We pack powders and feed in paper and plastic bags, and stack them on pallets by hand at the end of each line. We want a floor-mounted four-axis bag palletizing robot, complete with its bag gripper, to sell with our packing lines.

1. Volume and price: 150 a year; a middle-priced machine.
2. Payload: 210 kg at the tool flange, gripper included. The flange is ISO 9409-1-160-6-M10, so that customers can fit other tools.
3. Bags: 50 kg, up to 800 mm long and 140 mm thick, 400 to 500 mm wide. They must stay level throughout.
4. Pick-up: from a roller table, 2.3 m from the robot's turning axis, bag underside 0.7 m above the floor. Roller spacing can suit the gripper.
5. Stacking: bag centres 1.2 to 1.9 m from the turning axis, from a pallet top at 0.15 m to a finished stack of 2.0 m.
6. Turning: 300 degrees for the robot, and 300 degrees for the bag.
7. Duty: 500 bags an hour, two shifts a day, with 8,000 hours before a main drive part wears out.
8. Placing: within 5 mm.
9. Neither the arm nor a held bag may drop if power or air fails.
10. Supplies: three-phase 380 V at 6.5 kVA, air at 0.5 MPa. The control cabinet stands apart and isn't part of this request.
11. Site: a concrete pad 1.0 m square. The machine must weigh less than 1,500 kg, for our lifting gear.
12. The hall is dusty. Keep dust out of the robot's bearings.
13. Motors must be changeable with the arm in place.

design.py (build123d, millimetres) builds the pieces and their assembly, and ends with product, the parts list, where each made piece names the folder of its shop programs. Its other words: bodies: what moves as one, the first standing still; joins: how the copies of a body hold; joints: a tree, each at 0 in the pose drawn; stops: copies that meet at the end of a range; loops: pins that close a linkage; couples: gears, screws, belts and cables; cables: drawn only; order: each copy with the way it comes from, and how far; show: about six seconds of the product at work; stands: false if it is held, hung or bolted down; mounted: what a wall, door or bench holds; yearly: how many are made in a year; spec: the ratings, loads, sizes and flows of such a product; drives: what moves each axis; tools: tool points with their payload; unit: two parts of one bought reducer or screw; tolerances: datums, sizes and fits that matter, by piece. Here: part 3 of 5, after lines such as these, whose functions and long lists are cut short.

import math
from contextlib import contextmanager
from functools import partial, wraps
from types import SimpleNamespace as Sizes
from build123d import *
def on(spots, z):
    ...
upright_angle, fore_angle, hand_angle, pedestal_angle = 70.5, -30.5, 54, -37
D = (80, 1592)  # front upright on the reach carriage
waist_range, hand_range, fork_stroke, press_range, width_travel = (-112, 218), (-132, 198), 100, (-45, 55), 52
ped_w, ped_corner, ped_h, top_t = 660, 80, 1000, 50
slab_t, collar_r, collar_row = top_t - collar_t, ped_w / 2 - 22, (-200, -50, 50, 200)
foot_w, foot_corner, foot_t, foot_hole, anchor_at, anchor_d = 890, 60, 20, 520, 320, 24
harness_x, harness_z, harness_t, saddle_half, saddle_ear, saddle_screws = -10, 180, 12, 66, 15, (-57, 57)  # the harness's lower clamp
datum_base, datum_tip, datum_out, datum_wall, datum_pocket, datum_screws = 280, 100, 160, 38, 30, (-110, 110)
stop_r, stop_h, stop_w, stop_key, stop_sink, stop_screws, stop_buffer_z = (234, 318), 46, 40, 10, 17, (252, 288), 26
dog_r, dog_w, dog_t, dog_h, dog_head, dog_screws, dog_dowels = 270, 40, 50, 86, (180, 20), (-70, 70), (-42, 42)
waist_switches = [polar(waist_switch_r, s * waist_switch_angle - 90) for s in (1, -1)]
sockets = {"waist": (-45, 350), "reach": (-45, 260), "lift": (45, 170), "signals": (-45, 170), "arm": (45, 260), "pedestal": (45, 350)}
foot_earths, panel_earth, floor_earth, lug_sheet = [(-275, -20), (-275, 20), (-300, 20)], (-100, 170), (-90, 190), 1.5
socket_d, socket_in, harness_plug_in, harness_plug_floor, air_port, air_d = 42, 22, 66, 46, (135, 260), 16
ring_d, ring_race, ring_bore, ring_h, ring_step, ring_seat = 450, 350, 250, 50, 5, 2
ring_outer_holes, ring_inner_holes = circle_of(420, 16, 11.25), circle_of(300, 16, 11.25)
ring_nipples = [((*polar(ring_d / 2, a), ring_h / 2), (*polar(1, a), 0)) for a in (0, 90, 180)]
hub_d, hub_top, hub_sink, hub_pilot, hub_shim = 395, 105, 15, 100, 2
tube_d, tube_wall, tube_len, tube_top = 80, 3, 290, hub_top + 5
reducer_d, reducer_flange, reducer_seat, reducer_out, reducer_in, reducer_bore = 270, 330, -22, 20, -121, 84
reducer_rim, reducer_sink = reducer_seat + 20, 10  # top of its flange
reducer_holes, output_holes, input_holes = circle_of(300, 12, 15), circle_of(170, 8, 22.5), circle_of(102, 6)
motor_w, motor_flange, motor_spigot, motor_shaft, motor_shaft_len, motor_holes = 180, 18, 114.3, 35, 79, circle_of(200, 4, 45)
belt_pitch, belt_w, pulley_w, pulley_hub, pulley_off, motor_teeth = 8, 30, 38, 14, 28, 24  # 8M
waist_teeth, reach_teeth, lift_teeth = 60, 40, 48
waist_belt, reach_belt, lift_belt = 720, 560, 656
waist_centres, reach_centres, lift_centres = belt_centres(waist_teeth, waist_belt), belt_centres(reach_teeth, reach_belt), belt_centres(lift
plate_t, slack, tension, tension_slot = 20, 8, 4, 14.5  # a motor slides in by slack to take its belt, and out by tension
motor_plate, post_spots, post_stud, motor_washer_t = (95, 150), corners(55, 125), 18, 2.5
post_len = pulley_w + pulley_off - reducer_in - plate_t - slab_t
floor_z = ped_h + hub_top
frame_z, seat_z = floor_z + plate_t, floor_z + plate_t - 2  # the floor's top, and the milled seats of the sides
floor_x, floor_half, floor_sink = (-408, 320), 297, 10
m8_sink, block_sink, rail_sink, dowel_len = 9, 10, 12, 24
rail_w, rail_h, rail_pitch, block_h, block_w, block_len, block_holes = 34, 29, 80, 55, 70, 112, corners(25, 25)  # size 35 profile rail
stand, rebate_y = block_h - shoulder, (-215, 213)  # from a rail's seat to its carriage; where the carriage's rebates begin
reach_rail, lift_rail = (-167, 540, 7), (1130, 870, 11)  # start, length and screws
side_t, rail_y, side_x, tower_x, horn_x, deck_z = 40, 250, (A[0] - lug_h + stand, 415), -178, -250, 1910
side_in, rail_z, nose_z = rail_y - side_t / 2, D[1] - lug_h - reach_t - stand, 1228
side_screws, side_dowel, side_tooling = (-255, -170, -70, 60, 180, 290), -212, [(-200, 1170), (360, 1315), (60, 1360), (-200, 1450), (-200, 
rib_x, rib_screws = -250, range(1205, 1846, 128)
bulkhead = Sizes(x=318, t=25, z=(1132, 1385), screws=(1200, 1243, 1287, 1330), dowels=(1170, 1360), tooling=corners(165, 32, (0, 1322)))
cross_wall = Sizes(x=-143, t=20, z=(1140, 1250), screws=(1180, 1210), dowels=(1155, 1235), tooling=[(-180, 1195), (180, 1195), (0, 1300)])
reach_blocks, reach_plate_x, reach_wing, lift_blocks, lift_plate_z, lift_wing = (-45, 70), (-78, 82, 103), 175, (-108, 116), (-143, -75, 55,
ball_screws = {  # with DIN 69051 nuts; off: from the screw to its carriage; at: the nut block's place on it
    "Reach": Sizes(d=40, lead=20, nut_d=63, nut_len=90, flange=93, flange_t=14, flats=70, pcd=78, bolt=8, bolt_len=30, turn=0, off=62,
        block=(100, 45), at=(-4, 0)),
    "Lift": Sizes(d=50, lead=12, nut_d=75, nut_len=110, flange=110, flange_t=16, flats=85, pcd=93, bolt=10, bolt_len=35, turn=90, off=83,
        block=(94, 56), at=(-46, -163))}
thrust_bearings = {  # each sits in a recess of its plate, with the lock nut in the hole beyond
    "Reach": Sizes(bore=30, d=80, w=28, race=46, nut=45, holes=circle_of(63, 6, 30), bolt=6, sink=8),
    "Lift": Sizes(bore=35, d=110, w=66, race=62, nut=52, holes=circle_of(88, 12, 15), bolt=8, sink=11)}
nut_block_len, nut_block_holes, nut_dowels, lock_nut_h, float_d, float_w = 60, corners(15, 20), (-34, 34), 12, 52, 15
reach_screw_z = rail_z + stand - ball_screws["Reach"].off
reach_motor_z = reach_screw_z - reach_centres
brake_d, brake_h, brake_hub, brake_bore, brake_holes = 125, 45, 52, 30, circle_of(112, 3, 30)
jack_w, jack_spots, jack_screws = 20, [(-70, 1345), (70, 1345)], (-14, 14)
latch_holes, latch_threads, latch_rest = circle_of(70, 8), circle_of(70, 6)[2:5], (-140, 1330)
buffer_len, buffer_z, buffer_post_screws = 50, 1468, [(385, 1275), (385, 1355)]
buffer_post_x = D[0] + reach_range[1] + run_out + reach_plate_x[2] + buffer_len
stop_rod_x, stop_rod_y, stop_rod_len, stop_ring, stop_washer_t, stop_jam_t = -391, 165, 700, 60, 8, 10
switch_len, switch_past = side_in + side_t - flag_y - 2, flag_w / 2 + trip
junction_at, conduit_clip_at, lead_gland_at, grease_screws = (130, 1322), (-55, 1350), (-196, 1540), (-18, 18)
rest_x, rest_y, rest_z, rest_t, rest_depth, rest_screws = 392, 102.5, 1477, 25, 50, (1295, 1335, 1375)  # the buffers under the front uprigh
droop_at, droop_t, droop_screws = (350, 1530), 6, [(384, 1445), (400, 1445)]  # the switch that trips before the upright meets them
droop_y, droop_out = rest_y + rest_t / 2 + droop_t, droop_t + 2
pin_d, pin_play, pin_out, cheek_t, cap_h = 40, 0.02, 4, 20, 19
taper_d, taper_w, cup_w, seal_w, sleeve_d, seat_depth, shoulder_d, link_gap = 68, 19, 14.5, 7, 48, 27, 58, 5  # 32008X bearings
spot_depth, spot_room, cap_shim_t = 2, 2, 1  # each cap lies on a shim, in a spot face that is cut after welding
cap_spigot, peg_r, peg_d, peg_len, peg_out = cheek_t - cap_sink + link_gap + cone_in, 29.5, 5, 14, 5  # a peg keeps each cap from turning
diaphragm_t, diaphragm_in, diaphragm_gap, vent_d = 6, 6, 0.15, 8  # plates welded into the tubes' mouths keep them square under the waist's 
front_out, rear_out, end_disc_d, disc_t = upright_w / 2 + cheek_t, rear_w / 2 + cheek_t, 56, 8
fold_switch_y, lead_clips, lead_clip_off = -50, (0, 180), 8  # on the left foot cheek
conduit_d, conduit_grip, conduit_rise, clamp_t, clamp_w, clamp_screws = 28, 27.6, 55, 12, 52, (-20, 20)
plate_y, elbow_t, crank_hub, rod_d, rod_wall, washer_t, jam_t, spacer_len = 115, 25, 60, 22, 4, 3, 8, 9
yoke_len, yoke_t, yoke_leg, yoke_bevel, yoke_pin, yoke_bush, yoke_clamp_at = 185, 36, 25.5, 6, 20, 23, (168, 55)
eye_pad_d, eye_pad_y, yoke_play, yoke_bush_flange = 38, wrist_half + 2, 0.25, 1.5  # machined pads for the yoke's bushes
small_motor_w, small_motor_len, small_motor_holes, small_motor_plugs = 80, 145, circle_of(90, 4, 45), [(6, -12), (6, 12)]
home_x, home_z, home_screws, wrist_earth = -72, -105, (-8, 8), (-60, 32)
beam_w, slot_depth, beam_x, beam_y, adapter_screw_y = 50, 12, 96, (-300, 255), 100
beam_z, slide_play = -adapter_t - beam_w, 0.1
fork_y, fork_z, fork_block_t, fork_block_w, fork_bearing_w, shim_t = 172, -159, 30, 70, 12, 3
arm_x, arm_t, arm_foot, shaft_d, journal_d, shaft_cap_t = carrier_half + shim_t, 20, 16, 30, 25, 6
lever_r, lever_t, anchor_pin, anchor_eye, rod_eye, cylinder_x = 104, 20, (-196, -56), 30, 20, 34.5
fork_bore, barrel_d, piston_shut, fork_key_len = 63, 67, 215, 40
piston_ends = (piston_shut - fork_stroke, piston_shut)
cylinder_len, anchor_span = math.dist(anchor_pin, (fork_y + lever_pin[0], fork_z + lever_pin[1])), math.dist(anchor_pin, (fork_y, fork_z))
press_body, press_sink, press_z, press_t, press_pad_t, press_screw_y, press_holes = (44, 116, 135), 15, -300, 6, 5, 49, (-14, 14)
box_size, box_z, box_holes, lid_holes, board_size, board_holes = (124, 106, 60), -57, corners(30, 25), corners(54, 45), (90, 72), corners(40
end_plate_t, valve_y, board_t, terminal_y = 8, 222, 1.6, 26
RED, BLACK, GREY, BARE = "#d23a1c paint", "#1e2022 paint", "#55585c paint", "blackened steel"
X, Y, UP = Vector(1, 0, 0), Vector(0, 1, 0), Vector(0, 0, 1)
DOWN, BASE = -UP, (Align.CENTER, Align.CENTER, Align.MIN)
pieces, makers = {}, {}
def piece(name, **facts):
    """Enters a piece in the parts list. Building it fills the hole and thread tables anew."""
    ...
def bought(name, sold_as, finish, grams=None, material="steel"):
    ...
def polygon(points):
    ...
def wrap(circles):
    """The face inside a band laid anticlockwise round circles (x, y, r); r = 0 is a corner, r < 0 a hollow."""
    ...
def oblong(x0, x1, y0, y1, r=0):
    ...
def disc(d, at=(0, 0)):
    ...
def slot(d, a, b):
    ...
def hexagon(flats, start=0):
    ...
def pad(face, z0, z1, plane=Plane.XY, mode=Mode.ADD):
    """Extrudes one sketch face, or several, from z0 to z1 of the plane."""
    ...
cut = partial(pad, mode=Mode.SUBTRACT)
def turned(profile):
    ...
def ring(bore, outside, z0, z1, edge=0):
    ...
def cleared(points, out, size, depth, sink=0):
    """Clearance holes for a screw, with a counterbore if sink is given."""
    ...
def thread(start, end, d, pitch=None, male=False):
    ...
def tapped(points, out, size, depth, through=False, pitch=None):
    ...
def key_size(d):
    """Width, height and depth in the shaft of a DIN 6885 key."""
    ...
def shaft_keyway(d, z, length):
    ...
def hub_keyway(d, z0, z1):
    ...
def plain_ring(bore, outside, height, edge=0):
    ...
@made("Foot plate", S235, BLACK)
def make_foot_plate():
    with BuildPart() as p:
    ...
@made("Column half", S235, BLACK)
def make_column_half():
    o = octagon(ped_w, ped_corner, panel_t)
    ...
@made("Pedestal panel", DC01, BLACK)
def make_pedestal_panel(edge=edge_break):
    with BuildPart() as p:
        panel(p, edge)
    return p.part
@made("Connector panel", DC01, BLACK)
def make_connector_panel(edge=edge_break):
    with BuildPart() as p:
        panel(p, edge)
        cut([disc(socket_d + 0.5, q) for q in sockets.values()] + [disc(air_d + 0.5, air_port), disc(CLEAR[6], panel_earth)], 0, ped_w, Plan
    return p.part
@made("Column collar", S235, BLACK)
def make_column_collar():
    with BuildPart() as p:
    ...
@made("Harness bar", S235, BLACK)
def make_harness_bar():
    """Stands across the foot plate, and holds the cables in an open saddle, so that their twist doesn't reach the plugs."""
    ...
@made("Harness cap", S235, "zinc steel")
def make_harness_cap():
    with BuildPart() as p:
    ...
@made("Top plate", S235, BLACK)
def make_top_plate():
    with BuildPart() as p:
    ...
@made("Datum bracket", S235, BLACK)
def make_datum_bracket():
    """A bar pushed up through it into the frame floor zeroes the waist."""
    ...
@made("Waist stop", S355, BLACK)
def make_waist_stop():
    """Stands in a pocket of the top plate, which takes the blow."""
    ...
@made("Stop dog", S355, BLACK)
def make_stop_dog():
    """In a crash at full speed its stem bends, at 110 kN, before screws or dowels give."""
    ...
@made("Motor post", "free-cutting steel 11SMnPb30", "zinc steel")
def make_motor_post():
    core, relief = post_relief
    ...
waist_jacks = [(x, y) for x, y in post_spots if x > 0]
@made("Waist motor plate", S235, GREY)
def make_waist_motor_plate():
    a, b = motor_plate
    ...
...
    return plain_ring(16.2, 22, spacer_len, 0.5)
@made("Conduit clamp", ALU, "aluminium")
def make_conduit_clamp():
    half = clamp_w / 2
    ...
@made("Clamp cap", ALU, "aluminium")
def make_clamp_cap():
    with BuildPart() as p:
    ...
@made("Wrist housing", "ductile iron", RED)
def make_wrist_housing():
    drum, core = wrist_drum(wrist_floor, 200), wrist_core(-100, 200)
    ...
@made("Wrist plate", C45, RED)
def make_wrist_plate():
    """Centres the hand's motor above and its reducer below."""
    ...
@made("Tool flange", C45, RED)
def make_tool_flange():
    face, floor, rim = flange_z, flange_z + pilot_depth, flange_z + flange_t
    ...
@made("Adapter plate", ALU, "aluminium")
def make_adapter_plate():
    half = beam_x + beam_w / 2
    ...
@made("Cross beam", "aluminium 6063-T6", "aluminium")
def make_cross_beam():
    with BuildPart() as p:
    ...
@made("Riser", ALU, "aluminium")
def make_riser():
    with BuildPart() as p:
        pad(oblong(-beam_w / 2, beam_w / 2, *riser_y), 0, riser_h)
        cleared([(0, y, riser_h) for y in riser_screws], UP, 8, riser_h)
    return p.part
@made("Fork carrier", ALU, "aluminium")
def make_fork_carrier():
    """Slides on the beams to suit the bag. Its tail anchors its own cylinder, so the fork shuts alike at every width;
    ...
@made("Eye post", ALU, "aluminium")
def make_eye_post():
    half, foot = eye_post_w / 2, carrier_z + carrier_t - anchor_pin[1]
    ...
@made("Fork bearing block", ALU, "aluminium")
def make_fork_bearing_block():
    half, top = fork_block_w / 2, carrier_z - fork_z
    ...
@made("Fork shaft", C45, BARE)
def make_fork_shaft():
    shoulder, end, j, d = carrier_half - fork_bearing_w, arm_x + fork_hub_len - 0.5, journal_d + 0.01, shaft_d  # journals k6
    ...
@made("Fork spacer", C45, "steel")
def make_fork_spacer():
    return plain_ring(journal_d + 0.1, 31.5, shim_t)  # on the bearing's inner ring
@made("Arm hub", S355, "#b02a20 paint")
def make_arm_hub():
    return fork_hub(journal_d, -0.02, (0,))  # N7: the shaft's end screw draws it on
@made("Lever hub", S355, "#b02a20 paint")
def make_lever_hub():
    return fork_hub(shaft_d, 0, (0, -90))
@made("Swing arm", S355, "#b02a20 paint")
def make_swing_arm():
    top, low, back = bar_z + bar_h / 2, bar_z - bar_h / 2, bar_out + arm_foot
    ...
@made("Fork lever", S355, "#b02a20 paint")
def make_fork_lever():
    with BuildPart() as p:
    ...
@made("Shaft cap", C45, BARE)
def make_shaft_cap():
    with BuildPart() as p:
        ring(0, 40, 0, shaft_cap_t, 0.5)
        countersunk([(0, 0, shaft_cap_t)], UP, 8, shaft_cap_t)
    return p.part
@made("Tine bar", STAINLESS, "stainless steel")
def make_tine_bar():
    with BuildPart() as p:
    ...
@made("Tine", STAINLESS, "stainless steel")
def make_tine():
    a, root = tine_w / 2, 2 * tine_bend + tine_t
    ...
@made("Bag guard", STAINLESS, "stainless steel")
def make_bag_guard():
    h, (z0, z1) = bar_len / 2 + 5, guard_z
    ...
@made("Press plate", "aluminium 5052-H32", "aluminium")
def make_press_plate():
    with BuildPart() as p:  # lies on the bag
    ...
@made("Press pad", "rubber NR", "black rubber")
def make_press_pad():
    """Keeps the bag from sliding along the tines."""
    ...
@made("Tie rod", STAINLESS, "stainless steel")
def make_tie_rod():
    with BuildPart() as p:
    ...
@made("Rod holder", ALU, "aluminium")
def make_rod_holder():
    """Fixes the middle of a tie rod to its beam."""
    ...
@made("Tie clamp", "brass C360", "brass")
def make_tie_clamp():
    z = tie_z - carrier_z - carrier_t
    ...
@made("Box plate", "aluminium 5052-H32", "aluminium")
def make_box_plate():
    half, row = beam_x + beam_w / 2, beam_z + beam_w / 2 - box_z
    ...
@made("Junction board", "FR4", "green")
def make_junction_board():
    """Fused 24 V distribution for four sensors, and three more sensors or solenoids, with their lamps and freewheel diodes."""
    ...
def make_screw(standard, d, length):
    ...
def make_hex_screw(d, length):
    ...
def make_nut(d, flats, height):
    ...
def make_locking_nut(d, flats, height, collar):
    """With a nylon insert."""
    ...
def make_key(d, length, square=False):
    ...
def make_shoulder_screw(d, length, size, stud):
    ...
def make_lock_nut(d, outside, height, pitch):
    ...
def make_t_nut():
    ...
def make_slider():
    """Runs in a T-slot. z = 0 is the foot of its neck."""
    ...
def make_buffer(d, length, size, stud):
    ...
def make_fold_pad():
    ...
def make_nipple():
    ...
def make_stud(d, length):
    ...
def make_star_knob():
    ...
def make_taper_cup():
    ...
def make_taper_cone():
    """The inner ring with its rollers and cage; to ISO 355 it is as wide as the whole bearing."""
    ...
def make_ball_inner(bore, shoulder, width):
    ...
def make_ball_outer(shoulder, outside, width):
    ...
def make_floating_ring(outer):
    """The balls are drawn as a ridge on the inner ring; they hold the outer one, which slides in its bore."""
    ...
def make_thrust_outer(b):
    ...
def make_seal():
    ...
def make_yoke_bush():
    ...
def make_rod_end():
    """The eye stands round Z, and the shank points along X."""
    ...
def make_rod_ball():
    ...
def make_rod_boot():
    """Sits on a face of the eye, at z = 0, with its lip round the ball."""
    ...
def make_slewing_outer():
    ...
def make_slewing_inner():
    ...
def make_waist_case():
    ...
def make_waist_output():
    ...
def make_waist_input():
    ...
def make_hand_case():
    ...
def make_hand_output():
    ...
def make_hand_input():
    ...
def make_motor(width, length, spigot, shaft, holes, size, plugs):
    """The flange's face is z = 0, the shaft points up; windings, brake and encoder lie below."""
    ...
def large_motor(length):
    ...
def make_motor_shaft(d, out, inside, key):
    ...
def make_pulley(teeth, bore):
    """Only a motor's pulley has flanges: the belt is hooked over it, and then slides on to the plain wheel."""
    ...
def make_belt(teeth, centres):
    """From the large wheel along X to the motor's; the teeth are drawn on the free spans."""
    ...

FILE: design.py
def make_ball_screw(axis, tail, track, ends, keys):
    """z = 0 is the outer face of its lock nut. ends: diameter and end of each journal beyond the track, which is drawn plain."""
    d, b = ball_screws[axis].d, thrust_bearings[axis]
    steps = [(25, 0)] * (tail < 0) + [(b.bore, lock_nut_h + b.w), (d, track), *ends]
    starts = [tail] + [z for _, z in steps]
    with BuildPart() as p:
        turned([(0, tail), *(q for (size, z1), z0 in zip(steps, starts) for q in ((size, z0), (size, z1))), (0, starts[-1])])
        for key in keys:
            shaft_keyway(*key)
        thread((0, 0, 0), (0, 0, lock_nut_h), b.bore, 1.5, male=True)
    return p.part


def make_ball_nut(b):
    """z = 0 is the face of the flange that bears on the nut block."""
    tail, body = b.flange_t - b.nut_len, b.nut_d - 0.04
    with BuildPart() as p:
        turned([(b.d + 0.1, tail), (body, tail), (body, 0), (b.flange, 0), (b.flange, b.flange_t), (b.d + 0.1, b.flange_t)])
        cut([Rot(0, 0, b.turn) * oblong(-60, 60, s * b.flats / 2, s * 60) for s in (1, -1)], 0, b.flange_t)
        cleared(on(nut_holes(b), b.flange_t), UP, b.bolt, b.flange_t)
    return p.part


def make_brake():
    """Springs clamp the disc on its hub whenever the coil is dead. z = 0 is the face that it is screwed on by."""
    with BuildPart() as p:
        ring(brake_hub + 0.2, brake_d, -brake_h, 0, 1)
        cleared(on(brake_holes, -brake_h), DOWN, 6, brake_h)
    return p.part


def make_brake_hub():
    with BuildPart() as p:
        ring(brake_bore - 0.02, brake_hub, -brake_h, -2, 0.5)
        hub_keyway(brake_bore, -brake_h, 0)
    return p.part


def rail_section(play=0):
    w, h = rail_w / 2 + play, rail_h + play
    side = [(w, -play), (w, 9), (w - 4, 13), (w - 4, 19), (w, 23), (w, h - 2), (w - 2, h)]
    return polygon(side + [(-y, z) for y, z in side[::-1]])


def make_rail(length, count):
    with BuildPart() as p:
        pad(rail_section(), 0, length, Plane.YZ)
        cleared([(x, 0, rail_h) for x in rail_screws(length, count)], UP, 8, rail_h, sink=rail_sink)
    return p.part


def make_guide_block():
    with BuildPart() as p:
        pad(oblong(-block_w / 2, block_w / 2, 7.5, block_h), -40, 40, Plane.YZ)
        pad(oblong(1 - block_w / 2, block_w / 2 - 1, 7.5, block_h - 2), -block_len / 2, block_len / 2, Plane.YZ)
        cut(rail_section(0.04), -block_len, block_len, Plane.YZ)
        tapped(on(block_holes, block_h), UP, 8, 12)
    return p.part


def make_cylinder_barrel():
    """Its eye stands round Z, and the barrel runs along X."""
    half = anchor_eye / 2 - 0.2
    with BuildPart() as p:
        pad(disc(30), -half, half)
        pad(disc(24), 8, 30, Plane.YZ)
        pad(disc(barrel_d), 28, piston_shut + 25, Plane.YZ)
        cut(disc(16), -half, half)
        cut(disc(fork_bore), piston_ends[0] - 5, piston_shut + 5, Plane.YZ)
        cut(disc(20.1), piston_shut, piston_shut + 25, Plane.YZ)
    return p.part


def make_cylinder_rod():
    half = rod_eye / 2 - 0.2
    with BuildPart() as p:
        pad(disc(fork_bore - 0.1), piston_shut - 5, piston_shut + 5, Plane.YZ)
        pad(disc(20), piston_shut, cylinder_len - 30, Plane.YZ)
        pad(disc(16), piston_shut, cylinder_len - 8, Plane.YZ)
        pad(disc(26, (cylinder_len, 0)), -half, half)
        cut(disc(12, (cylinder_len, 0)), -half, half)
    return p.part


def make_cylinder_switch():
    with BuildPart() as p:
        pad(disc(barrel_d + 1.2), -4, 4, Plane.YZ)
        cut(disc(barrel_d), -4, 4, Plane.YZ)
        pad(oblong(-13, 13, -barrel_d / 2 - 7, -barrel_d / 2 - 0.2, 1), -3.5, 3.5)
    return p.part


press_drop = beam_z - press_z  # from the beam to the slider's foot
guide_rods = [(0, -28), (0, 28)]


def make_press_body():
    w, l, h = press_body
    with BuildPart() as p:
        pad(oblong(-w / 2, w / 2, -l / 2, l / 2, 3), -h, 0)
        cut(disc(32), 12 - h, 22 - h + press_range[1] - press_range[0])
        cut(disc(12.1), -h, 12 - h)
        cut([disc(16.1, q) for q in guide_rods], -h, -2)
        cleared([(0, s * press_screw_y, -h) for s in (1, -1)], DOWN, 8, h, sink=press_sink)
    return p.part


def make_press_slider():
    piston = 12 - press_body[2] - press_range[0]
    with BuildPart() as p:
        pad(oblong(-20, 20, -40, 40, 3), -press_drop, 12 - press_drop)
        pad(disc(12), -press_drop, piston)
        pad(disc(31.9), piston, piston + 10)
        pad([disc(16, q) for q in guide_rods], -press_drop, -5 - press_range[1])
        tapped([(0, y, -press_drop) for y in press_holes], DOWN, 6, 12, True)
    return p.part


# ================================================================ bought: electrics, air and grease
def make_valve_island():
    with BuildPart() as p:
        pad(oblong(-beam_x - 15, beam_x + 15, -30, 30), 0, 10)
        pad([oblong(x - 9, x + 9, -52, 52, 2) for x in (-24, 0, 24)], 10, 34)
        pad([disc(14, (x, 22)) for x in (-24, 0, 24)], 52, 64, Plane.XZ)
        cleared([(s * beam_x, 0, 10) for s in (1, -1)], UP, 8, 10)
    return p.part


box_wall, box_depth, board_z = 3, box_size[2] - 6, 14
box_glands = [(20, 1, 32, 25), (-32, -1, 20, 11), (0, -1, 20, 11), (32, -1, 20, 11)]  # x, side, outside, bore; the first takes the socket
gland_z, gland_len, plug_len = 33, 16, 48


def make_box():
    a, b = box_size[0] / 2, box_size[1] / 2
    with BuildPart() as p:
        pad(oblong(-a, a, -b, b, 6), 0, box_depth)
        cut(oblong(box_wall - a, a - box_wall, box_wall - b, b - box_wall, 3), box_wall, box_depth)
        pad([disc(12, q) for q in lid_holes], box_wall, box_depth)
        pad([disc(7, q) for q in board_holes], box_wall, board_z)
        for x, side, outside, bore in box_glands:
            pad(hexagon(outside).moved(Pos(x, gland_z)), *sorted((-side * b, -side * (b + gland_len))), Plane.XZ)
            cut(disc(bore, (x, gland_z)), *sorted((-side * (b - box_wall), -side * (b + gland_len))), Plane.XZ)
        thread((box_glands[0][0], b + gland_len, gland_z), (box_glands[0][0], b, gland_z), box_glands[0][3], 1.5)
        cleared(on(box_holes, box_wall), UP, 5, box_wall)
        tapped(on(lid_holes, box_depth), UP, 4, 12)
        tapped(on(board_holes, board_z), UP, 3, 8)
    return p.part


def make_box_lid():
    with BuildPart() as p:
        pad(oblong(-box_size[0] / 2, box_size[0] / 2, -box_size[1] / 2, box_size[1] / 2, 6), box_depth, box_size[2])
        cleared(on(lid_holes, box_size[2]), UP, 4, 6, sink=4)
    return p.part


def make_box_socket():
    d = box_glands[0][3]
    with BuildPart() as p:
        turned([(17, -10), (d, -10), (d, 0), (30, 0), (30, 3), (23, 3), (23, 15), (17, 15)])
        pad(oblong(7, 9, -1.5, 1.5), 5, 15)  # key
        thread((0, 0, 0), (0, 0, -10), d, 1.5, male=True)
        thread((0, 0, 5), (0, 0, 15), 23, 1, male=True)
    return p.part


def make_box_plug():
    with BuildPart() as p:
        turned([(23, 5), (28, 5), (28, 22), (26, 24), (26, plug_len), (19.2, plug_len), (19.2, 15), (23, 15)])
        thread((0, 0, 5), (0, 0, 15), 23, 1)
    return p.part


def make_switch(out=switch_len):
    """z = 0 is the face that its lock nut bears on, and its tip stands so far out from there."""
    with BuildPart() as p:
        ring(0, 12, -out, switch_len - out + 12)
        pad(hexagon(17), 0, 4)
        thread((0, 0, 0), (0, 0, -out), 12, 1, male=True)
    return p.part


def make_block_switch():
    with BuildPart() as p:
        pad(oblong(-7.5, 7.5, -16, 16, 2), -40, 0)
        cleared([(0, y, -40) for y in home_screws], DOWN, 4, 40, sink=21)
    return p.part

def make_socket(d, coding=0):
    """A feed-through that takes a plug on each side; z = 0 is the panel's outside."""
    with BuildPart() as p:
        turned([(0, -12), (0.8 * d, -12), (0.8 * d, -socket_in), (d, -socket_in), (d, 0), (1.25 * d, 0), (1.25 * d, 4), (0.95 * d, 4), (0.95 * d, 24),
            (0.8 * d, 24), (0.8 * d, 10), (0, 10)])
        for span in ((-socket_in, -12), (10, 24)):
            pad([Rot(0, 0, a) * oblong(0.34 * d, 0.42 * d, -1.5, 1.5) for a in {0, coding}], *span)  # main key and coding key
        thread((0, 0, 0), (0, 0, -socket_in), d, 1.5, male=True)
    return p.part


def make_harness_plug():
    """Its coupling nut screws on to the inner end of a feed-through; z = 0 is the panel's outside, and z points in."""
    mouth = socket_in - 11
    with BuildPart() as p:
        turned([(0, 12), (28, 12), (28, socket_in), (socket_d, socket_in), (socket_d, mouth), (50, mouth), (50, 34), (40, 36), (40, harness_plug_in),
            (30, harness_plug_in), (30, harness_plug_floor), (0, harness_plug_floor)])
        thread((0, 0, mouth), (0, 0, socket_in), socket_d, 1.5)
    return p.part


lead_d, lead_clip_t, lead_gland_len = 4, 1, 24


def make_lead_clip():
    axis = (lead_clip_off, lead_clip_t + lead_d / 2)
    with BuildPart() as p:
        pad([oblong(-5, lead_clip_off, 0, lead_clip_t), oblong(lead_clip_off - 3, lead_clip_off + 3, 0, lead_d + 2 * lead_clip_t, 2)], -5, 5, Plane.YZ)
        cut(disc(lead_d, axis), -5, 5, Plane.YZ)
        cleared([(0, 0, lead_clip_t)], UP, 4, lead_clip_t)
    return p.part


def make_lead_gland():
    with BuildPart() as p:
        turned([(0, -8), (12, -8), (12, 0), (14, 0), (14, lead_gland_len - 4), (9, lead_gland_len), (0, lead_gland_len)])
        pad(hexagon(15), 0, 5)
        cut(disc(lead_d), -8, lead_gland_len)
        thread((0, 0, 0), (0, 0, -8), 12, 1.5, male=True)
    return p.part


def make_earth_lug():
    with BuildPart() as p:
        pad(slot(12, (0, 0), (12, 0)), 0, lug_sheet)
        pad(disc(7, (0, 4.5)), 10, 22, Plane.YZ)
        cut(disc(6.4), 0, lug_sheet)
    return p.part


def make_conduit_fitting():
    with BuildPart() as p:
        ring(14, 20, -14, 0)
        pad(hexagon(28), 0, 8)
        ring(14, 27, 8, 34, 2)
        cut(disc(19), 0, 34)
        thread((0, 0, 0), (0, 0, -14), 20, 1.5, male=True)
    return p.part


wrist_leads = {"air": (0, -6, 8), "motor": (7, 1, 7), "encoder": (-7, 0, 6), "gripper": (1, 7.5, 6), "earth": (-6, 6.5, 4), "home": (0, 1.2, 4)}
end_seal_len = 30


def make_end_seal():
    """Closes the conduit, and grips each lead that leaves it."""
    with BuildPart() as p:
        ring(0, conduit_d + 1.5, 0, end_seal_len, 1)  # its clamp squeezes it by an eighth
        cut([disc(d, (x, y)) for x, y, d in wrist_leads.values()], 0, end_seal_len)
    return p.part


clip_out = 42  # from the frame's side to the conduit


def make_conduit_clip():
    with BuildPart() as p:
        pad(wrap([(0, clip_out, 19), (-14, 0, 0), (34, 0, 0), (34, 10, 0)]), -10, 10, Plane.XZ)
        cut(disc(conduit_d, (0, clip_out)), -10, 10, Plane.XZ)
        cleared([(25, 0, clip_out + 10)], UP, 6, clip_out + 10, sink=clip_out + 2)
    return p.part


waist_cables = {"reach power": (16, 18, 13), "reach encoder": (28, 6, 8), "signals": (28, -7, 8), "lift power": (12, -20, 15), "lift encoder": (-5, -28, 8),
    "brake": (-18, -21, 6), "earth": (-28, -6, 6), "arm": (-8, 17, conduit_d)}


def make_cable_clamp():
    """One grips the cables above the waist and one below it, and they twist between the two."""
    with BuildPart() as p:
        turned([(0, -20), (tube_d - 7, -20), (tube_d - 5.6, -17), (tube_d - 5.6, 0), (tube_d - 1, 0), (tube_d - 1, 4), (0, 4)])
        cut([disc(d, (x, y)) for x, y, d in waist_cables.values()], -20, 4)
    return p.part


def make_tube_bush():
    bore = tube_d - 2 * tube_wall
    with BuildPart() as p:
        turned([(bore - 1, -4), (tube_d, -4), (tube_d, 0), (bore + 0.4, 0), (bore + 0.4, 12), (bore - 1, 14), (bore - 3, 14), (bore - 3, -2)])
    return p.part


grease_outlets = [(-8, 1), (8, 1), (-8, -1), (8, -1), (0, -1)]  # across the block, and at which end


def make_grease_block():
    with BuildPart() as p:
        pad(oblong(-15, 15, -30, 30, 2), 0, 20)
        for x, end in grease_outlets:
            pad(disc(7, (x, 10)), *sorted((-end * 30, -end * 38)), Plane.XZ)
        pad(disc(8), 20, 32)
        cleared([(0, y, 20) for y in grease_screws], UP, 5, 20)
    return p.part


def make_end_cap():
    with BuildPart() as p:
        pad(oblong(-beam_w / 2, beam_w / 2, -beam_w / 2, beam_w / 2, 2), 0, 4)
        pad(disc(6.9), -12, 0)
    return p.part


STEEL, DARK, RUBBER, PLASTIC = "steel", "#26282b paint", "black rubber", "black plastic"
short_motor, long_motor, motor_key, small_key = 208, 232, (50, 50), (22, 20)
SERVO_3KW = "AC servo motor 400 V 2.9 kW, 18.6 Nm at 1500 rpm, 45 Nm peak, 3000 rpm at most, 24 V brake, absolute encoder, thermal protector"
SERVO_4KW = "AC servo motor 400 V 4.4 kW, 28.4 Nm at 1500 rpm, 71 Nm peak, 3000 rpm at most, 24 V brake, absolute encoder, thermal protector"
SERVO_750W = "AC servo motor 400 V 750 W, 2.4 Nm at 3000 rpm, 8.4 Nm peak, 5000 rpm at most, 24 V brake, absolute encoder, thermal protector"
WAIST_GEAR, HAND_GEAR = "hollow cycloidal reducer size 200, 59:1, 1960 Nm", "cycloidal reducer size 110 with cross roller bearing, 67:1, 122 Nm"
SLEWING, RAIL = "sealed cross roller slewing bearing 250 x 450 x 55, drilled to order", "profile rail guide size 35, blocks with wiper seals"
REACH_SCREW, LIFT_SCREW = (f"ball screw {b.d} x {b.lead} with machined ends and DIN 69051 nut with wiper seals, Ca {ca} kN" for b, ca in zip(ball_screws.values(), (50, 110)))
REACH_THRUST, LIFT_THRUST = "flanged angular contact bearing ZKLF3080-2RS", "flanged axial roller bearing ZARF35110 with seal carriers, Ca 110 kN"
FLOATING, TAPER, ROD_END, BRAKE = "sealed ball bearing 6205-2RS", "tapered roller bearing 32008X", "rod end POS16", "spring-applied holding brake 24 V 25 W, 50 Nm"
CYLINDER, PRESS, BOX = "round air cylinder 63 x 100, cushioned, with eyes", "guided air cylinder 32 x 100", "terminal box IP65 124 x 106 x 60 with glands"
POWER, MULTIPOLE = "motor supply inlet connector 630 V 45 A, with earth and brake contacts", "hybrid multipole connector with earth contact"
reach_end = bulkhead.x + bulkhead.t  # where the reach screw's lock nut ends
reach_float, lift_float = reach_end - cross_wall.x - (cross_wall.t + float_w) / 2, deck_z - floor_z + (plate_t - float_w) / 2  # shoulders of the floating bearings
reach_key, lift_key = (25, bulkhead.t - pulley_off - 28, 40), (25, deck_z - floor_z + pulley_off + 28, 40)
brake_key = (brake_bore, deck_z - floor_z - brake_h / 2, 40)
for name, sold_as, finish, grams, make in [
    ("Slewing outer ring", SLEWING, BARE, 21000, make_slewing_outer),
    ("Slewing inner ring", SLEWING, BARE, 19000, make_slewing_inner),
    ("Waist reducer case", WAIST_GEAR, DARK, 31000, make_waist_case),
    ("Waist reducer output", WAIST_GEAR, STEEL, 16000, make_waist_output),
    ("Waist reducer input", WAIST_GEAR, STEEL, 3500, make_waist_input),
    ("Hand reducer case", HAND_GEAR, STEEL, 2300, make_hand_case),
    ("Hand reducer output", HAND_GEAR, STEEL, 1200, make_hand_output),
    ("Hand reducer input", HAND_GEAR, STEEL, 90, make_hand_input),
    ("Servo", SERVO_3KW, DARK, 18000, large_motor(short_motor)),
    ("Servo shaft", SERVO_3KW, STEEL, 1500, partial(make_motor_shaft, motor_shaft, motor_shaft_len, 0.6 * short_motor - 0.1, motor_key)),
    ("Lift servo", SERVO_4KW, DARK, 22000, large_motor(long_motor)),
    ("Lift servo shaft", SERVO_4KW, STEEL, 1600, partial(make_motor_shaft, motor_shaft, motor_shaft_len, 0.6 * long_motor - 0.1, motor_key)),
    ("Hand servo", SERVO_750W, DARK, 2650, partial(make_motor, small_motor_w, small_motor_len, 70, 19, small_motor_holes, 6,
    [(q, Plane.XY, -small_motor_len - 8, 1 - small_motor_len) for q in small_motor_plugs])),
    ("Hand servo shaft", SERVO_750W, STEEL, 260, partial(make_motor_shaft, 19, 35, 0.6 * small_motor_len - 0.1, small_key)),
    ("Motor pulley", "timing pulley GT 24-8M-30 with flanges, bore 35", BARE, None, partial(make_pulley, motor_teeth, motor_shaft)),
    ("Waist pulley", "timing pulley GT 60-8M-30, bore 84, with a register 120 H7", BARE, None, partial(make_pulley, waist_teeth, reducer_bore)),
    ("Reach pulley", "timing pulley GT 40-8M-30, bore 25, with eight holes 9 on a circle of 70", BARE, None, partial(make_pulley, reach_teeth, 25)),
    ("Lift pulley", "timing pulley GT 48-8M-30, bore 25", BARE, None, partial(make_pulley, lift_teeth, 25)),
    ("Reach screw", REACH_SCREW, STEEL, 4400, partial(make_ball_screw, "Reach", bulkhead.t - motor_shaft_len, reach_float - 3,
    [(32, reach_float), (25, reach_float + float_w + 0.5)], [reach_key])),
    ("Lift screw", LIFT_SCREW, STEEL, 11500, partial(make_ball_screw, "Lift", 0, deck_z - floor_z - brake_h,
    [(brake_bore, lift_float), (25, deck_z - floor_z + motor_shaft_len)], [brake_key, lift_key])),
    ("Reach screw nut", REACH_SCREW, STEEL, 1500, partial(make_ball_nut, ball_screws["Reach"])),
    ("Lift screw nut", LIFT_SCREW, STEEL, 2500, partial(make_ball_nut, ball_screws["Lift"])),
    ("Screw brake", BRAKE, DARK, 3000, make_brake),
    ("Screw brake hub", BRAKE, STEEL, 480, make_brake_hub),
    ("Reach rail", RAIL, STEEL, 3400, partial(make_rail, *reach_rail[1:])),
    ("Lift rail", RAIL, STEEL, 5450, partial(make_rail, *lift_rail[1:])),
    ("Guide block", RAIL, STEEL, 1450, make_guide_block),
    ("Taper cup", TAPER, STEEL, 90, make_taper_cup),
    ("Taper cone", TAPER, STEEL, 180, make_taper_cone),
    *((f"{axis} thrust {part} ring", sold_as, STEEL, grams, make)
      for (axis, b), sold_as, masses in zip(thrust_bearings.items(), (REACH_THRUST, LIFT_THRUST), ((200, 580), (700, 2000)))
      for part, grams, make in zip(("inner", "outer"), masses, (partial(make_ball_inner, b.bore, b.race, b.w), partial(make_thrust_outer, b)))),
    *((f"{axis} lock nut", f"precision lock nut ZM{b.bore} M{b.bore}x1.5 with locking pins", STEEL, None, partial(make_lock_nut, b.bore, b.nut, lock_nut_h, 1.5))
      for axis, b in thrust_bearings.items()),
    ("Floating inner ring", FLOATING, STEEL, 55, partial(make_floating_ring, False)),
    ("Floating outer ring", FLOATING, STEEL, 75, partial(make_floating_ring, True)),
    ("Fork inner ring", "sealed ball bearing 6005-2RS", STEEL, None, partial(make_ball_inner, 25, 32, fork_bearing_w)),
    ("Fork outer ring", "sealed ball bearing 6005-2RS", STEEL, None, partial(make_ball_outer, 32, 47, fork_bearing_w)),
    ("Rod end", ROD_END, "zinc steel", 170, make_rod_end),
    ("Rod end ball", ROD_END, STEEL, 45, make_rod_ball),
    ("Fork cylinder", CYLINDER, "aluminium", 1450, make_cylinder_barrel),
    ("Fork cylinder rod", CYLINDER, "chrome", 620, make_cylinder_rod),
    ("Press cylinder", PRESS, "aluminium", 1450, make_press_body),
    ("Press slider", PRESS, "chrome", 900, make_press_slider),
    # no two of the base's sockets take the same plug
    *((f"{use.capitalize()} socket", f"{POWER if k < 3 else MULTIPOLE}, M42 bulkhead feed-through, coding {k + 1}", "aluminium", 160,
       partial(make_socket, socket_d, 60 + 45 * k)) for k, use in enumerate(sockets)),
    ("Harness plug", "circular cable plug M42, keyed, with the insert and coding of its feed-through", "aluminium", 140, make_harness_plug),
    ("Box socket", "circular connector M23, 12 ways, keyed, on an M25 thread", "chrome", 45, make_box_socket),
    ("Box plug", "circular cable plug M23, 12 ways, keyed", "chrome", 70, make_box_plug),
    ("Earth lug", "ring terminal M6 for 6 mm2", "zinc steel", 4, make_earth_lug),
    ("Socket nut", "lock nut M42x1.5", "aluminium", 20, partial(make_lock_nut, socket_d, 54, 6, 1.5)),
    ("Air coupling", "bulkhead air coupling G1/4, M16", "brass", 45, partial(make_socket, air_d)),
    ("Air coupling nut", "lock nut M16x1.5", "brass", 8, partial(make_lock_nut, air_d, 26, 5, 1.5)),
    ("Limit switch", "inductive switch M12x1, 24 V PNP, with lock nut", "chrome", 45, make_switch),
    ("Fold switch", "inductive switch M12x1, 24 V PNP, normally closed, range 4, with lock nut and flexing lead", "chrome", 45, make_switch),
    ("Droop switch", "inductive switch M12x1, 24 V PNP, normally closed, range 4, with lock nut", "chrome", 45, partial(make_switch, droop_out)),
    ("Lead clip", "P-clip for a 4 mm lead, M4", "zinc steel", 2, make_lead_clip),
    ("Lead gland", "cable gland M12x1.5", "chrome", 14, make_lead_gland),
    ("Cylinder switch", "magnetic cylinder switch 24 V PNP with band clip", PLASTIC, 12, make_cylinder_switch),
    ("Home switch", "inductive block switch 24 V PNP", PLASTIC, 35, make_block_switch),
    ("Belt switch", "reflex light switch 24 V PNP, range 50", PLASTIC, 35, make_block_switch),
    ("Valve island", "valve island: a bistable 5/2 valve with pilot-operated check valves, and a spring-return one with a regulator, 24 V 3 W",
    "#c9cbcc plastic", 750, make_valve_island),
    ("Terminal box", BOX, "#e6e8e6 plastic", 220, make_box),
    ("Terminal box lid", BOX + ", lid", "#e6e8e6 plastic", 70, make_box_lid),
    ("Grease distributor", "progressive grease distributor, five ways, with nipple", "brass", 290, make_grease_block),
    ("Grease nipple", "grease nipple DIN 71412 A M6", "zinc steel", 3, make_nipple),
    ("Conduit clip", "conduit holder 28 with one M6 hole", PLASTIC, 25, make_conduit_clip),
    ("Conduit fitting", "conduit fitting M20x1.5", "chrome", 45, make_conduit_fitting),
    ("Star knob", "star knob DIN 6336 40, M8x18", PLASTIC, 35, make_star_knob),
    ("Beam cap", "end cap for 50 x 50 profile", PLASTIC, 10, make_end_cap),
    ("T-nut", "T-slot nut M8", "zinc steel", None, make_t_nut),
    ("Slider", "T-slot slider 65 long with two M8", "zinc steel", 65, make_slider),
    ("Yoke bush", "PTFE-lined flanged plain bush 20 x 23 x 21.5", "bronze", 18, make_yoke_bush),
    ("Anchor screw", "shoulder screw ISO 7379 16 x 30 M12", BARE, None, partial(make_shoulder_screw, 16, anchor_eye, 12, 18)),
    ("Eye screw", "shoulder screw ISO 7379 12 x 20 M10", BARE, None, partial(make_shoulder_screw, 12, rod_eye, 10, 16)),
    ("Motor key", "key DIN 6885 A 10x8x50", STEEL, None, partial(make_key, motor_shaft, motor_key[1])),
    ("Screw key", "key DIN 6885 A 8x7x40", STEEL, None, partial(make_key, 25, 40)),
    ("Hand key", "key DIN 6885 A 6x6x20", STEEL, None, partial(make_key, 19, small_key[1])),
    ("Fork key", "key DIN 6885 B 8x7x40", STEEL, None, partial(make_key, journal_d, fork_key_len, True)),
    ("Dowel", "ISO2338 10x24", STEEL, None, partial(plain_ring, 0, 10, dowel_len, 1)),
    ("Peg", "ISO2338 5x14", STEEL, None, partial(plain_ring, 0, peg_d, peg_len, 0.5)),
    ("Stop rod", f"ROD M20x{stop_rod_len}", "zinc steel", None, partial(make_stud, 20, stop_rod_len)),
    ("Stop jam nut", "ISO4035 M20", "zinc steel", None, partial(make_nut, 20, 30, stop_jam_t)),
    ("Stop nut", "ISO7040 M20", "zinc steel", None, partial(make_locking_nut, 20, 30, 18, 24)),
    ("Washer M12", "ISO7089 M12", "zinc steel", None, partial(plain_ring, 13, 24, motor_washer_t)),
    ("Washer M16", "ISO7089 M16", "zinc steel", None, partial(plain_ring, 17, 30, washer_t)),
    ("Jam nut", "ISO4035 M16", "zinc steel", None, partial(make_nut, 16, 24, jam_t)),
    ("Anchor nut", "ISO7040 M16", "zinc steel", None, partial(make_locking_nut, 16, 24, 14.8, 19.6)),
    ("Earth nut", "ISO7040 M6", "zinc steel", None, partial(make_locking_nut, 6, 10, 5.2, 7)),
    ("Motor nut", "ISO7040 M12", "zinc steel", None, partial(make_locking_nut, 12, 18, 10.8, 14.4)),
    ("Yoke stud", "ROD M16x60", "zinc steel", None, partial(make_stud, 16, 60)),
]:
    bought(name, sold_as, finish, grams, "plastic" if "plastic" in finish else "steel")(make)
for name, teeth, centres, length in (("Waist", waist_teeth, waist_centres, waist_belt), ("Reach", reach_teeth, reach_centres, reach_belt),
    ("Lift", lift_teeth, lift_centres, lift_belt)):
    sold_as = f"timing belt {length}-8MGT-30 with carbon cords, 3,000 N of working pull"
    bought(f"{name} belt", sold_as, RUBBER, material="rubber CR")(partial(make_belt, teeth, centres))
bought("Shaft seal", "rotary shaft seal 48 x 68 x 7", RUBBER, 25, "rubber NBR")(make_seal)
bought("Rod boot", "rubber boot for rod end POS16", RUBBER, 2, "rubber NBR")(make_rod_boot)
# drawn as squeezed
bought("Pin O-ring", "O-ring 20.35 x 1.78", RUBBER, 1, "rubber NBR")(partial(plain_ring, yoke_pin + 0.05, yoke_bush + 0.05, 2))
bought("Flange O-ring", "O-ring 30 x 2", RUBBER, 1, "rubber NBR")(partial(plain_ring, 29.95, 34, yoke_bush_flange + 0.2))
bought("Cable clamp", "split cable clamp grommet 74, eight ways", RUBBER, 80, "rubber EPDM")(make_cable_clamp)
bought("Tube bush", "edge protection bush for 80 x 3 tube", RUBBER, 15, "rubber EPDM")(make_tube_bush)
bought("End seal", "split end seal for conduit 28, six ways", RUBBER, 15, "rubber EPDM")(make_end_seal)
# a pair of slide buffers takes 500 J, and a pair of rings 900 J, in 20 mm
bought("Slide buffer", "polyurethane buffer 50 x 50, 92 Shore A, on an M10 stud", RUBBER, 150, "TPU")(partial(make_buffer, 50, buffer_len, 10, 15))
bought("Waist buffer", "polyurethane buffer 40 x 22, 92 Shore A, on an M8 stud", RUBBER, 50, "TPU")(partial(make_buffer, 40, 22, 8, 10))
bought("Fold pad", "polyurethane buffer strip 50 x 20 x 176, 80 Shore A, on a steel backing", RUBBER, 440, "TPU")(make_fold_pad)
bought("Buffer ring", "polyurethane buffer ring 60 x 20 x 50, 92 Shore A", RUBBER, 150, "TPU")(partial(plain_ring, 19.95, stop_ring, buffer_len, 2))


# ================================================================ fitting: each copy's place and body, in the order of assembly
# Every screw that has no locking nut is set with thread-locker.
places, bodies, joins, benches = {}, {"base": []}, [], [[]]


def at(origin=(0, 0, 0), z=UP, x=None):
    return Location(Plane(Vector(origin), x_dir=x, z_dir=z))


def toward(frame, way):
    return (frame * Pos(Vector(way))).position - frame.position


def place(name, where, body):
    places.setdefault(name, []).append(where)
    bodies.setdefault(body, []).append(copy := f"{name}-{len(places[name])}")
    return copy


def put(copies, way=None, travel=60, **more):
    step = {"put": [copies] if isinstance(copies, str) else list(copies), **more}
    if way is not None:
        step |= {"from": [round(v, 6) for v in way], "travel": travel}
    benches[-1].append(step)
    return copies


def fit(name, where, body, way=None, travel=60, **more):
    """Places one copy, and brings it in from the way given in its own axes."""
    return put(place(name, where, body), None if way is None else toward(where, way), travel, **more)


def join(kind, a, *others):
    joins.extend([a, b, kind] for b in others)


@contextmanager
def aside(name, way=None, travel=60, **more):
    """A sub-assembly that is built on the bench and then brought in."""
    benches.append([])
    yield
    steps = benches.pop()
    benches[-1].append({"group": name, "steps": steps})
    put("@" + name, way, travel, **more)


def screws(size, frame, points, out, body, standard="ISO4762", finish=BARE, then=()):
    d, length = map(int, size[1:].split("x"))
    name = {"ISO4762": "Cap screw", "ISO7380": "Button screw", "ISO10642": "Flat screw", "ISO4026": "Set screw", "ISO4017": "Hex screw"}[standard] + " " + size
    if name not in pieces:
        make = partial(make_hex_screw, d, length) if standard == "ISO4017" else partial(make_screw, standard, d, length)
        piece(name, bought=f"{standard} {size}", finish=finish)(make)
    copies = [place(name, frame * at(q, out), body) for q in points]
    return put(copies, path=[list(toward(frame, out) * (length + 2)), *map(list, then)]) if then else put(copies, toward(frame, out), length + 2)


def link_frame(origin, angle=0):
    """x along a link, z toward the robot's right side."""
    return at((origin[0], 0, origin[1]), -Y, X) * Rot(0, 0, angle)


def facing(frame, side, z=0):
    """The frame moved out by z on that side, and turned over for the left."""
    return frame * (Pos(0, 0, z) if side > 0 else Pos(0, 0, -z) * Rot(180, 0, 0))


def bearing(kind, where, outer_body, inner_body, way, travel=40):
    return put([place(f"{kind} outer ring", where, outer_body), place(f"{kind} inner ring", where, inner_body)], toward(where, way), travel)


def keyed_pulley(name, frame, bore, body):
    pulley = fit(name, frame, body, UP, 70)
    _, high, deep = key_size(bore)
    screws("M6x8", frame, [(bore / 2 - deep + high + 8, 0, pulley_w + pulley_hub / 2)], X, body, "ISO4026")
    return pulley


def servo(name, frame, body, rotor):
    """A large motor with its key and pulley."""
    motor = put([place(name, frame, body), place(name + " shaft", frame, rotor)])
    fit("Motor key", frame * Pos(0, 0, motor_key[0]), rotor, X, 20)
    return motor, keyed_pulley("Motor pulley", frame * Pos(0, 0, pulley_off), motor_shaft, rotor)

def bolt_on(motor, t, path):
    """Holds a large motor in the slots of a plate so thick; the low heads pass under the belt. path: the way out for the nuts."""
    put([place("Washer M12", motor * Pos(x, y, t), "turret") for x, y in motor_holes], toward(motor, UP), 10)
    screws(f"M12x{t + 35}", motor, on(motor_holes, t + motor_washer_t), UP, "turret", "ISO4017")
    put([place("Motor nut", motor * at((x, y, -motor_flange), DOWN), "turret") for x, y in motor_holes], path=path)


def belt(name, frame, body):
    fit(name, frame, body, in_place="wound")


def dowels(holder, frame, points, out, body, travel=20, name="Dowel", proud=dowel_len / 2):
    """Presses dowels into a face of the holder, so that they stand proud of it."""
    join("press", holder, *put([place(name, frame * at(Vector(q) + out * proud, -out), body) for q in points], toward(frame, out), travel))


def nipple(frame, point, out, body):
    fit("Grease nipple", frame * at(point, out), body, UP, 30)


def earth(frame, body, then=()):
    fit("Earth lug", frame, body, path=[list(toward(frame, UP) * 60), *map(list, then)])
    screws("M6x12", frame, [(0, 0, lug_sheet)], UP, body, finish="zinc steel", then=then)
    return frame


def taper_bearing(mouth, hub, outer_body, pin_body, vents=True):
    """A tapered roller bearing and its seal, sunk in from the mouth of a seat. vents: the seal is turned round, to let spent grease out."""
    where = mouth * Pos(0, 0, -seat_depth)
    cup, _ = put([place("Taper cup", where, outer_body), place("Taper cone", where, pin_body)], toward(mouth, UP), 30)
    seal = place("Shaft seal", facing(mouth, -1) if vents else mouth * Pos(0, 0, -seal_w), outer_body)
    join("press", hub, cup, put(seal, toward(mouth, UP), 10))


def bearing_pair(frame, hub, length, spacer, hub_body, pin_body, covered=False):
    """Two bearings in a hub, with the spacer between their cones. covered: the first lies under a cover, and its seal keeps the grease in."""
    taper_bearing(facing(frame, -1, length / 2), hub, hub_body, pin_body, vents=not covered)
    fit(spacer, frame, pin_body, UP, length)
    taper_bearing(facing(frame, 1, length / 2), hub, hub_body, pin_body)


def shim(under_head, body):
    fit("Cap shim", under_head * Pos(0, 0, -cap_shim_t), body, UP, 20)


def capped(frame, side, out, name, body):
    """frame: the pivot's, with x toward its peg."""
    where, high = facing(frame, side, out), cap_h if name in ("Front cap", "Rear cap") else disc_t
    if high == cap_h:
        shim(where, body)
    copy = fit(name, where, body, UP, cap_spigot + pin_out + 1)
    screws("M12x35" if high == cap_h else "M12x25", where, [(0, 0, high)], UP, body, "ISO10642", RED if high == cap_h else BARE)
    return copy


def peg(cheek, frame, side, out, body):
    dowels(cheek, facing(frame, side, out - spot_depth), [(peg_r, 0, 0)], UP, body, 12, "Peg", peg_out)


def close_tube(tube, name, frame, mouth, end, body):
    """Welds a diaphragm into a tube, with room for its fillet behind the mouth. end: 1 at the head, -1 at the foot."""
    join("weld", tube, fit(name, frame * at((mouth - end * (diaphragm_in + diaphragm_t), 0, 0), X * end, Y), body, UP))


def block_switch(name, frame, body):
    fit(name, frame, body, DOWN)
    screws("M4x25", frame, [(0, y, -19) for y in home_screws], DOWN, body)


box_mouth = at((box_glands[0][0], box_size[1] / 2 + gland_len, gland_z), Y, X)


def terminal_box(frame, body):
    fit("Terminal box", frame, body, UP)
    screws("M5x10", frame, on(box_holes, box_wall), UP, body)
    fit("Junction board", frame * Pos(0, 0, board_z), body, UP)
    screws("M3x8", frame, on(board_holes, board_z + board_t), UP, body)
    fit("Terminal box lid", frame, body, UP, 20)
    screws("M4x12", frame, on(lid_holes, box_size[2] - 4), UP, body)
    for name in ("Box socket", "Box plug"):
        fit(name, frame * box_mouth, body, UP, 20)


# ---------------------------------------------------------------- pedestal and waist drive
PED = Rot(0, 0, pedestal_angle)
TOP, WAIST = PED * Pos(0, 0, ped_h), Pos(0, 0, ped_h)
waist_plate = TOP * Rot(0, 0, 90) * Pos(waist_centres, 0, -slab_t - post_len - plate_t)
waist_motor = waist_plate * Rot(0, 0, 90)  # its plugs face along the panel, toward the sockets
foot = fit("Foot plate", PED, "base")
SADDLE = PED * at((harness_x, 0, harness_z), X, Y)
harness_bar = fit("Harness bar", SADDLE * Pos(0, -harness_z), "base", Y)
halves = [fit("Column half", PED * Rot(0, 0, a), "base", X, 400) for a in (0, 180)]
for other in (foot, fit("Column collar", TOP * Pos(0, 0, -top_t), "base", UP)):  # MIG welds
    join("weld", other, *halves)
join("weld", *halves)
join("weld", foot, harness_bar)
foot_lugs = [earth(PED * Pos(x, y, foot_t) * Rot(0, 0, math.copysign(90, y)), "base", [UP * 200, toward(PED, -X) * 120]) for x, y in foot_earths]
join("clamp", fit("Cable clamp", SADDLE, "base", Y), harness_bar, fit("Harness cap", SADDLE, "base", Y))
screws("M6x30", SADDLE, [(x, saddle_ear, -harness_t / 2) for x in saddle_screws], Y, "base")
with aside("pedestal top", UP, 200):
    fit("Top plate", TOP, "base")
    put([place("Motor post", waist_plate * at((x, y, plate_t + post_len), DOWN), "base") for x, y in post_spots], DOWN, 20)
    waist_switch_frames = [TOP * at((*q, -slab_t), DOWN, X) for q in waist_switches]
    put([place("Limit switch", f, "base") for f in waist_switch_frames], DOWN, 65)
for face, y in ((TOP * Rot(0, 0, a), y) for a in range(0, 360, 90) for y in collar_row):  # through the column's windows
    screws("M12x30", face, [(collar_r, y, -top_t)], DOWN, "base", then=[DOWN * 150, toward(face, Y) * (-y / 2), toward(face, X) * 200])
datum = TOP * Pos(ped_w / 2, 0, -top_t)
fit("Datum bracket", datum, "base", X)
screws("M12x55", datum, [(datum_wall, y, top_t / 2) for y in datum_screws], X, "base")
with aside("waist reducer", UP, 200):
    waist_gear = put([place("Waist reducer case", TOP, "base"), place("Waist reducer output", WAIST, "turret"),
        place("Waist reducer input", TOP, "waist input")])
    waist_wheel = fit("Waist pulley", TOP * Pos(0, 0, reducer_in - pulley_w), "waist input", DOWN)
    screws("M6x50", TOP, on(input_holes, reducer_in - pulley_w), DOWN, "waist input")
screws("M10x25", TOP, on(reducer_holes, reducer_rim - reducer_sink), UP, "base")
with aside("waist motor", path=[[0, 0, -85], list(toward(waist_plate, X) * 400)]):
    waist_servo, waist_pinion = servo("Servo", waist_motor, "base", "waist rotor")
    fit("Waist motor plate", waist_plate, "base", UP, 100)
    screws("M12x35", waist_motor, on(motor_holes, -motor_flange), DOWN, "base")
put([place("Washer M12", waist_plate * at((x, y, 0), DOWN), "base") for x, y in post_spots], path=[[0, 0, -280], list(toward(waist_plate, X) * 400)])
screws("M12x45", waist_plate, on(post_spots, -motor_washer_t), DOWN, "base", then=[DOWN * 240, toward(waist_plate, X) * 400])
belt("Waist belt", TOP * Rot(0, 0, 90) * Pos(0, 0, reducer_in - pulley_w), "base")
screws("M8x40", waist_plate, [(x + 46, y, plate_t / 2) for x, y in waist_jacks], X, "base", "ISO4026")  # jack the plate out
put([place("Slewing outer ring", TOP * Pos(0, 0, -ring_seat), "base"), place("Slewing inner ring", WAIST * Pos(0, 0, -ring_seat), "turret")], UP)
screws("M12x70", TOP, on(ring_outer_holes, ring_h - ring_seat), UP, "base")
for point, out in ring_nipples:
    nipple(TOP * Pos(0, 0, -ring_seat), point, out, "base")
fit("Hub shim", WAIST * Pos(0, 0, reducer_out), "turret", UP)
stop = TOP * Rot(0, 0, -90) * at((0, stop_w / 2, 0), -Y, X)
with aside("waist stop", UP):
    fit("Waist stop", stop, "base")
    for z, out in ((0, DOWN), (stop_w, UP)):
        fit("Waist buffer", stop * at((dog_r, stop_buffer_z, z), out), "base", UP, 12)
screws("M16x65", stop, [(r, stop_h - stop_sink, stop_w / 2) for r in stop_screws], Y, "base")
with aside("hub", UP, 320):
    hub, cable_tube = fit("Turntable hub", WAIST, "turret"), fit("Cable tube", WAIST * Pos(0, 0, tube_top - tube_len), "turret", DOWN, 120)
    join("weld", hub, cable_tube)
    join("press", cable_tube, fit("Tube bush", WAIST * Pos(0, 0, tube_top - tube_len), "turret", DOWN, 20))
join("press", cable_tube, fit("Cable clamp", WAIST * Pos(0, 0, tube_top), "turret", UP, 30))
screws("M12x90", WAIST, on(output_holes, hub_top - hub_sink), UP, "turret")

# ---------------------------------------------------------------- turning frame, rails and screws
WORLD, FLOOR, SIDE, ACROSS, DECK = Pos(), Pos(0, 0, floor_z), link_frame((0, 0)), at(z=X, x=Y), Pos(0, 0, deck_z)
BULKHEAD, sides = ACROSS * Pos(0, 0, bulkhead.x), {}  # side 1 is the right
with aside("frame", UP, 150):
    fit("Frame floor", FLOOR, "turret")
    for s, name in ((1, "Right"), (-1, "Left")):
        with aside(f"{name} side", UP, 30):
            sides[s] = fit(f"{name} frame side", SIDE * Pos(0, 0, s * rail_y - side_t / 2), "turret")
            fit("Tower rib", at((rib_x + s * plate_t / 2, -s * (side_in + side_t), 0), X * -s, Y * -s), "turret", X, 20)
            screws("M10x60", WORLD, [(rib_x, -s * side_in, z) for z in rib_screws], Y * s, "turret")
            dowels(sides[s], WORLD, [(side_dowel, -s * rail_y, seat_z)], DOWN, "turret")
        screws("M10x25", FLOOR, [(x, -s * rail_y, floor_sink) for x in side_screws], DOWN, "turret")
    with aside("stop dog", DOWN, 30):
        dowels(fit("Stop dog", FLOOR * ACROSS * Pos(0, 0, dog_r - dog_t / 2), "turret"), FLOOR, [(dog_r, y, 0) for y in dog_dowels], UP, "turret")
    screws("M16x30", FLOOR, [(dog_r, y, plate_t - floor_sink) for y in dog_screws], UP, "turret")
    floor_lug = earth(Pos(*floor_earth, frame_z), "turret")
screws("M12x80", FLOOR, on(ring_inner_holes, plate_t - floor_sink), UP, "turret")


def tie(wall, copy):
    """Dowels and screws a wall between the sides."""
    for s in (1, -1):
        dowels(copy, WORLD, [(x, s * side_in, z) for x, z in wall_spots(wall, wall.dowels)], Y * s, "turret", 60)
        screws("M10x60", WORLD, [(x, s * (side_in + side_t), z) for x, z in wall_spots(wall, wall.screws)], Y * s, "turret")


def rails(name, frame_of, start, length, count, blocks, body):
    for s in (1, -1):
        frame = frame_of(-s * rail_y)
        fit(name, frame * Pos(start, 0), "turret", UP)
        screws("M8x30", frame, [(start + x, 0, rail_h - rail_sink) for x in rail_screws(length, count)], UP, "turret")
        for x in blocks:
            fit("Guide block", frame * Pos(x, 0), body, X, start + length - x + block_len / 2 + 5)


def screw_unit(axis, frame, nut_at):
    """A ball screw with its nut, nut block and fixed bearing. nut_at: the block's frame."""
    body, carriage, b = f"{axis.lower()} screw", f"{axis.lower()} carriage", ball_screws[axis]
    unit = put([place(f"{axis} screw", frame, body), place(f"{axis} screw nut", nut_at * Pos(0, 0, nut_block_len), carriage)])
    block = fit(f"{axis} nut block", nut_at, carriage, DOWN, 700)
    dowels(block, nut_at, [(y, -b.off, nut_block_len / 2) for y in nut_dowels], -Y, carriage)
    screws(f"M{b.bolt}x{b.bolt_len}", nut_at, on(nut_holes(b), nut_block_len + b.flange_t), UP, carriage)
    bearing(f"{axis} thrust", frame * Pos(0, 0, lock_nut_h), "turret", body, DOWN, 140)
    fit(f"{axis} lock nut", frame, body, DOWN, 100)
    return unit


def thrust_screws(axis, frame):
    b = thrust_bearings[axis]
    for side in (1, -1):  # round the nut
        screws(f"M{b.bolt}x{b.w - b.sink + 10}", frame, on([q for q in b.holes if side * (q[0] + 1) > 0], lock_nut_h + b.w - b.sink), UP, "turret",
            then=[toward(frame, way) for way in (UP * 95, X * side * 140, UP * 700)])


tie(cross_wall, fit("Cross wall", ACROSS * Pos(0, 0, cross_wall.x), "turret", UP, 900))
REACH, reach_axis, reach_nut_x = Pos(D[0], 0, rail_z + stand), at((reach_end, 0, reach_screw_z), -X, Y), ball_screws["Reach"].at[0]
jacks = [BULKHEAD * at((x, z, 0), DOWN, -X) for x, z in jack_spots]
with aside("reach screw", X, 560):
    reach_unit = screw_unit("Reach", reach_axis, at((D[0] + reach_nut_x - nut_block_len / 2, 0, reach_screw_z), X, -Y))
    join("press", reach_unit[0], bearing("Floating", reach_axis * Pos(0, 0, reach_float), "turret", "reach screw", UP)[1])
    bulkhead_copy = fit("Bulkhead", BULKHEAD, "turret", UP, 100)
    thrust_screws("Reach", reach_axis)
    for where in jacks:
        fit("Jack block", where, "turret", UP, 20)
        screws("M6x30", where, [(x, 0, jack_w) for x in jack_screws], UP, "turret")
tie(bulkhead, bulkhead_copy)
fit("Screw key", reach_axis * Pos(0, 0, reach_key[1]), "reach screw", X, 20)
reach_wheel = keyed_pulley("Reach pulley", BULKHEAD * Pos(0, reach_screw_z, pulley_off), 25, "reach screw")
reach_motor = BULKHEAD * Pos(0, reach_motor_z)
with aside("reach motor", path=[[0, 0, slack - 1], [-100, 0, 0], [0, 0, 8], [0, -450, 0]]):  # comes out through the right side's window
    reach_servo, reach_pinion = servo("Servo", reach_motor, "turret", "reach rotor")
bolt_on(reach_motor, bulkhead.t, [[-230, 0, 0], [0, 0, 20], [0, -400, 0]])
belt("Reach belt", BULKHEAD * Pos(0, reach_screw_z, pulley_off) * Rot(0, 0, -90), "turret")
screws("M8x40", BULKHEAD, [(x, reach_motor_z + motor_w / 2 + 40, -jack_w / 2) for x, _ in jack_spots], Y, "turret", "ISO4026")
screws("M8x50", BULKHEAD, [(*latch_rest, bulkhead.t)], UP, "turret")  # the reach pulley's latch, in its resting place
for s in (1, -1):
    with aside(f"rest post {len(places.get('Rest post', [])) + 1}", X, 60):
        fit("Rest post", SIDE * Pos(0, 0, s * rest_y - rest_t / 2), "turret")
        fit("Slide buffer", Pos(rest_x, -s * rest_y, rest_z), "turret", UP, 18)
    screws("M12x70", WORLD, [(reach_end + rest_depth, -s * rest_y, z) for z in rest_screws], X, "turret")
fit("Switch arm", SIDE * Pos(0, 0, -droop_y), "turret", DOWN, 30)
screws("M6x16", WORLD, [(x, droop_y, z) for x, z in droop_screws], Y, "turret", "ISO7380")
droop_switch = at((droop_at[0], droop_y, droop_at[1]), Y)
fit("Droop switch", droop_switch, "turret", UP, 15)
rails("Reach rail", lambda y: Pos(0, y, rail_z), *reach_rail, [D[0] + x for x in reach_blocks], "reach carriage")
reach_rear_stops = put([place("Slide buffer", at((tower_x, s * rail_y, buffer_z), X), "turret") for s in (1, -1)], X, 18)
reach_front_stops = []
for s in (1, -1):
    with aside(f"buffer post {len(reach_front_stops) + 1}", X, 130):
        where = SIDE * Pos(0, 0, s * (side_in - side_t / 2) - side_t / 2)
        fit("Buffer post", where, "turret")
        reach_front_stops.append(fit("Slide buffer", where * at((buffer_post_x, buffer_z, side_t / 2), -X), "turret", UP, 18))
    screws("M16x70", WORLD, [(x, -s * (side_in + side_t), z) for x, z in buffer_post_screws], Y * -s, "turret")
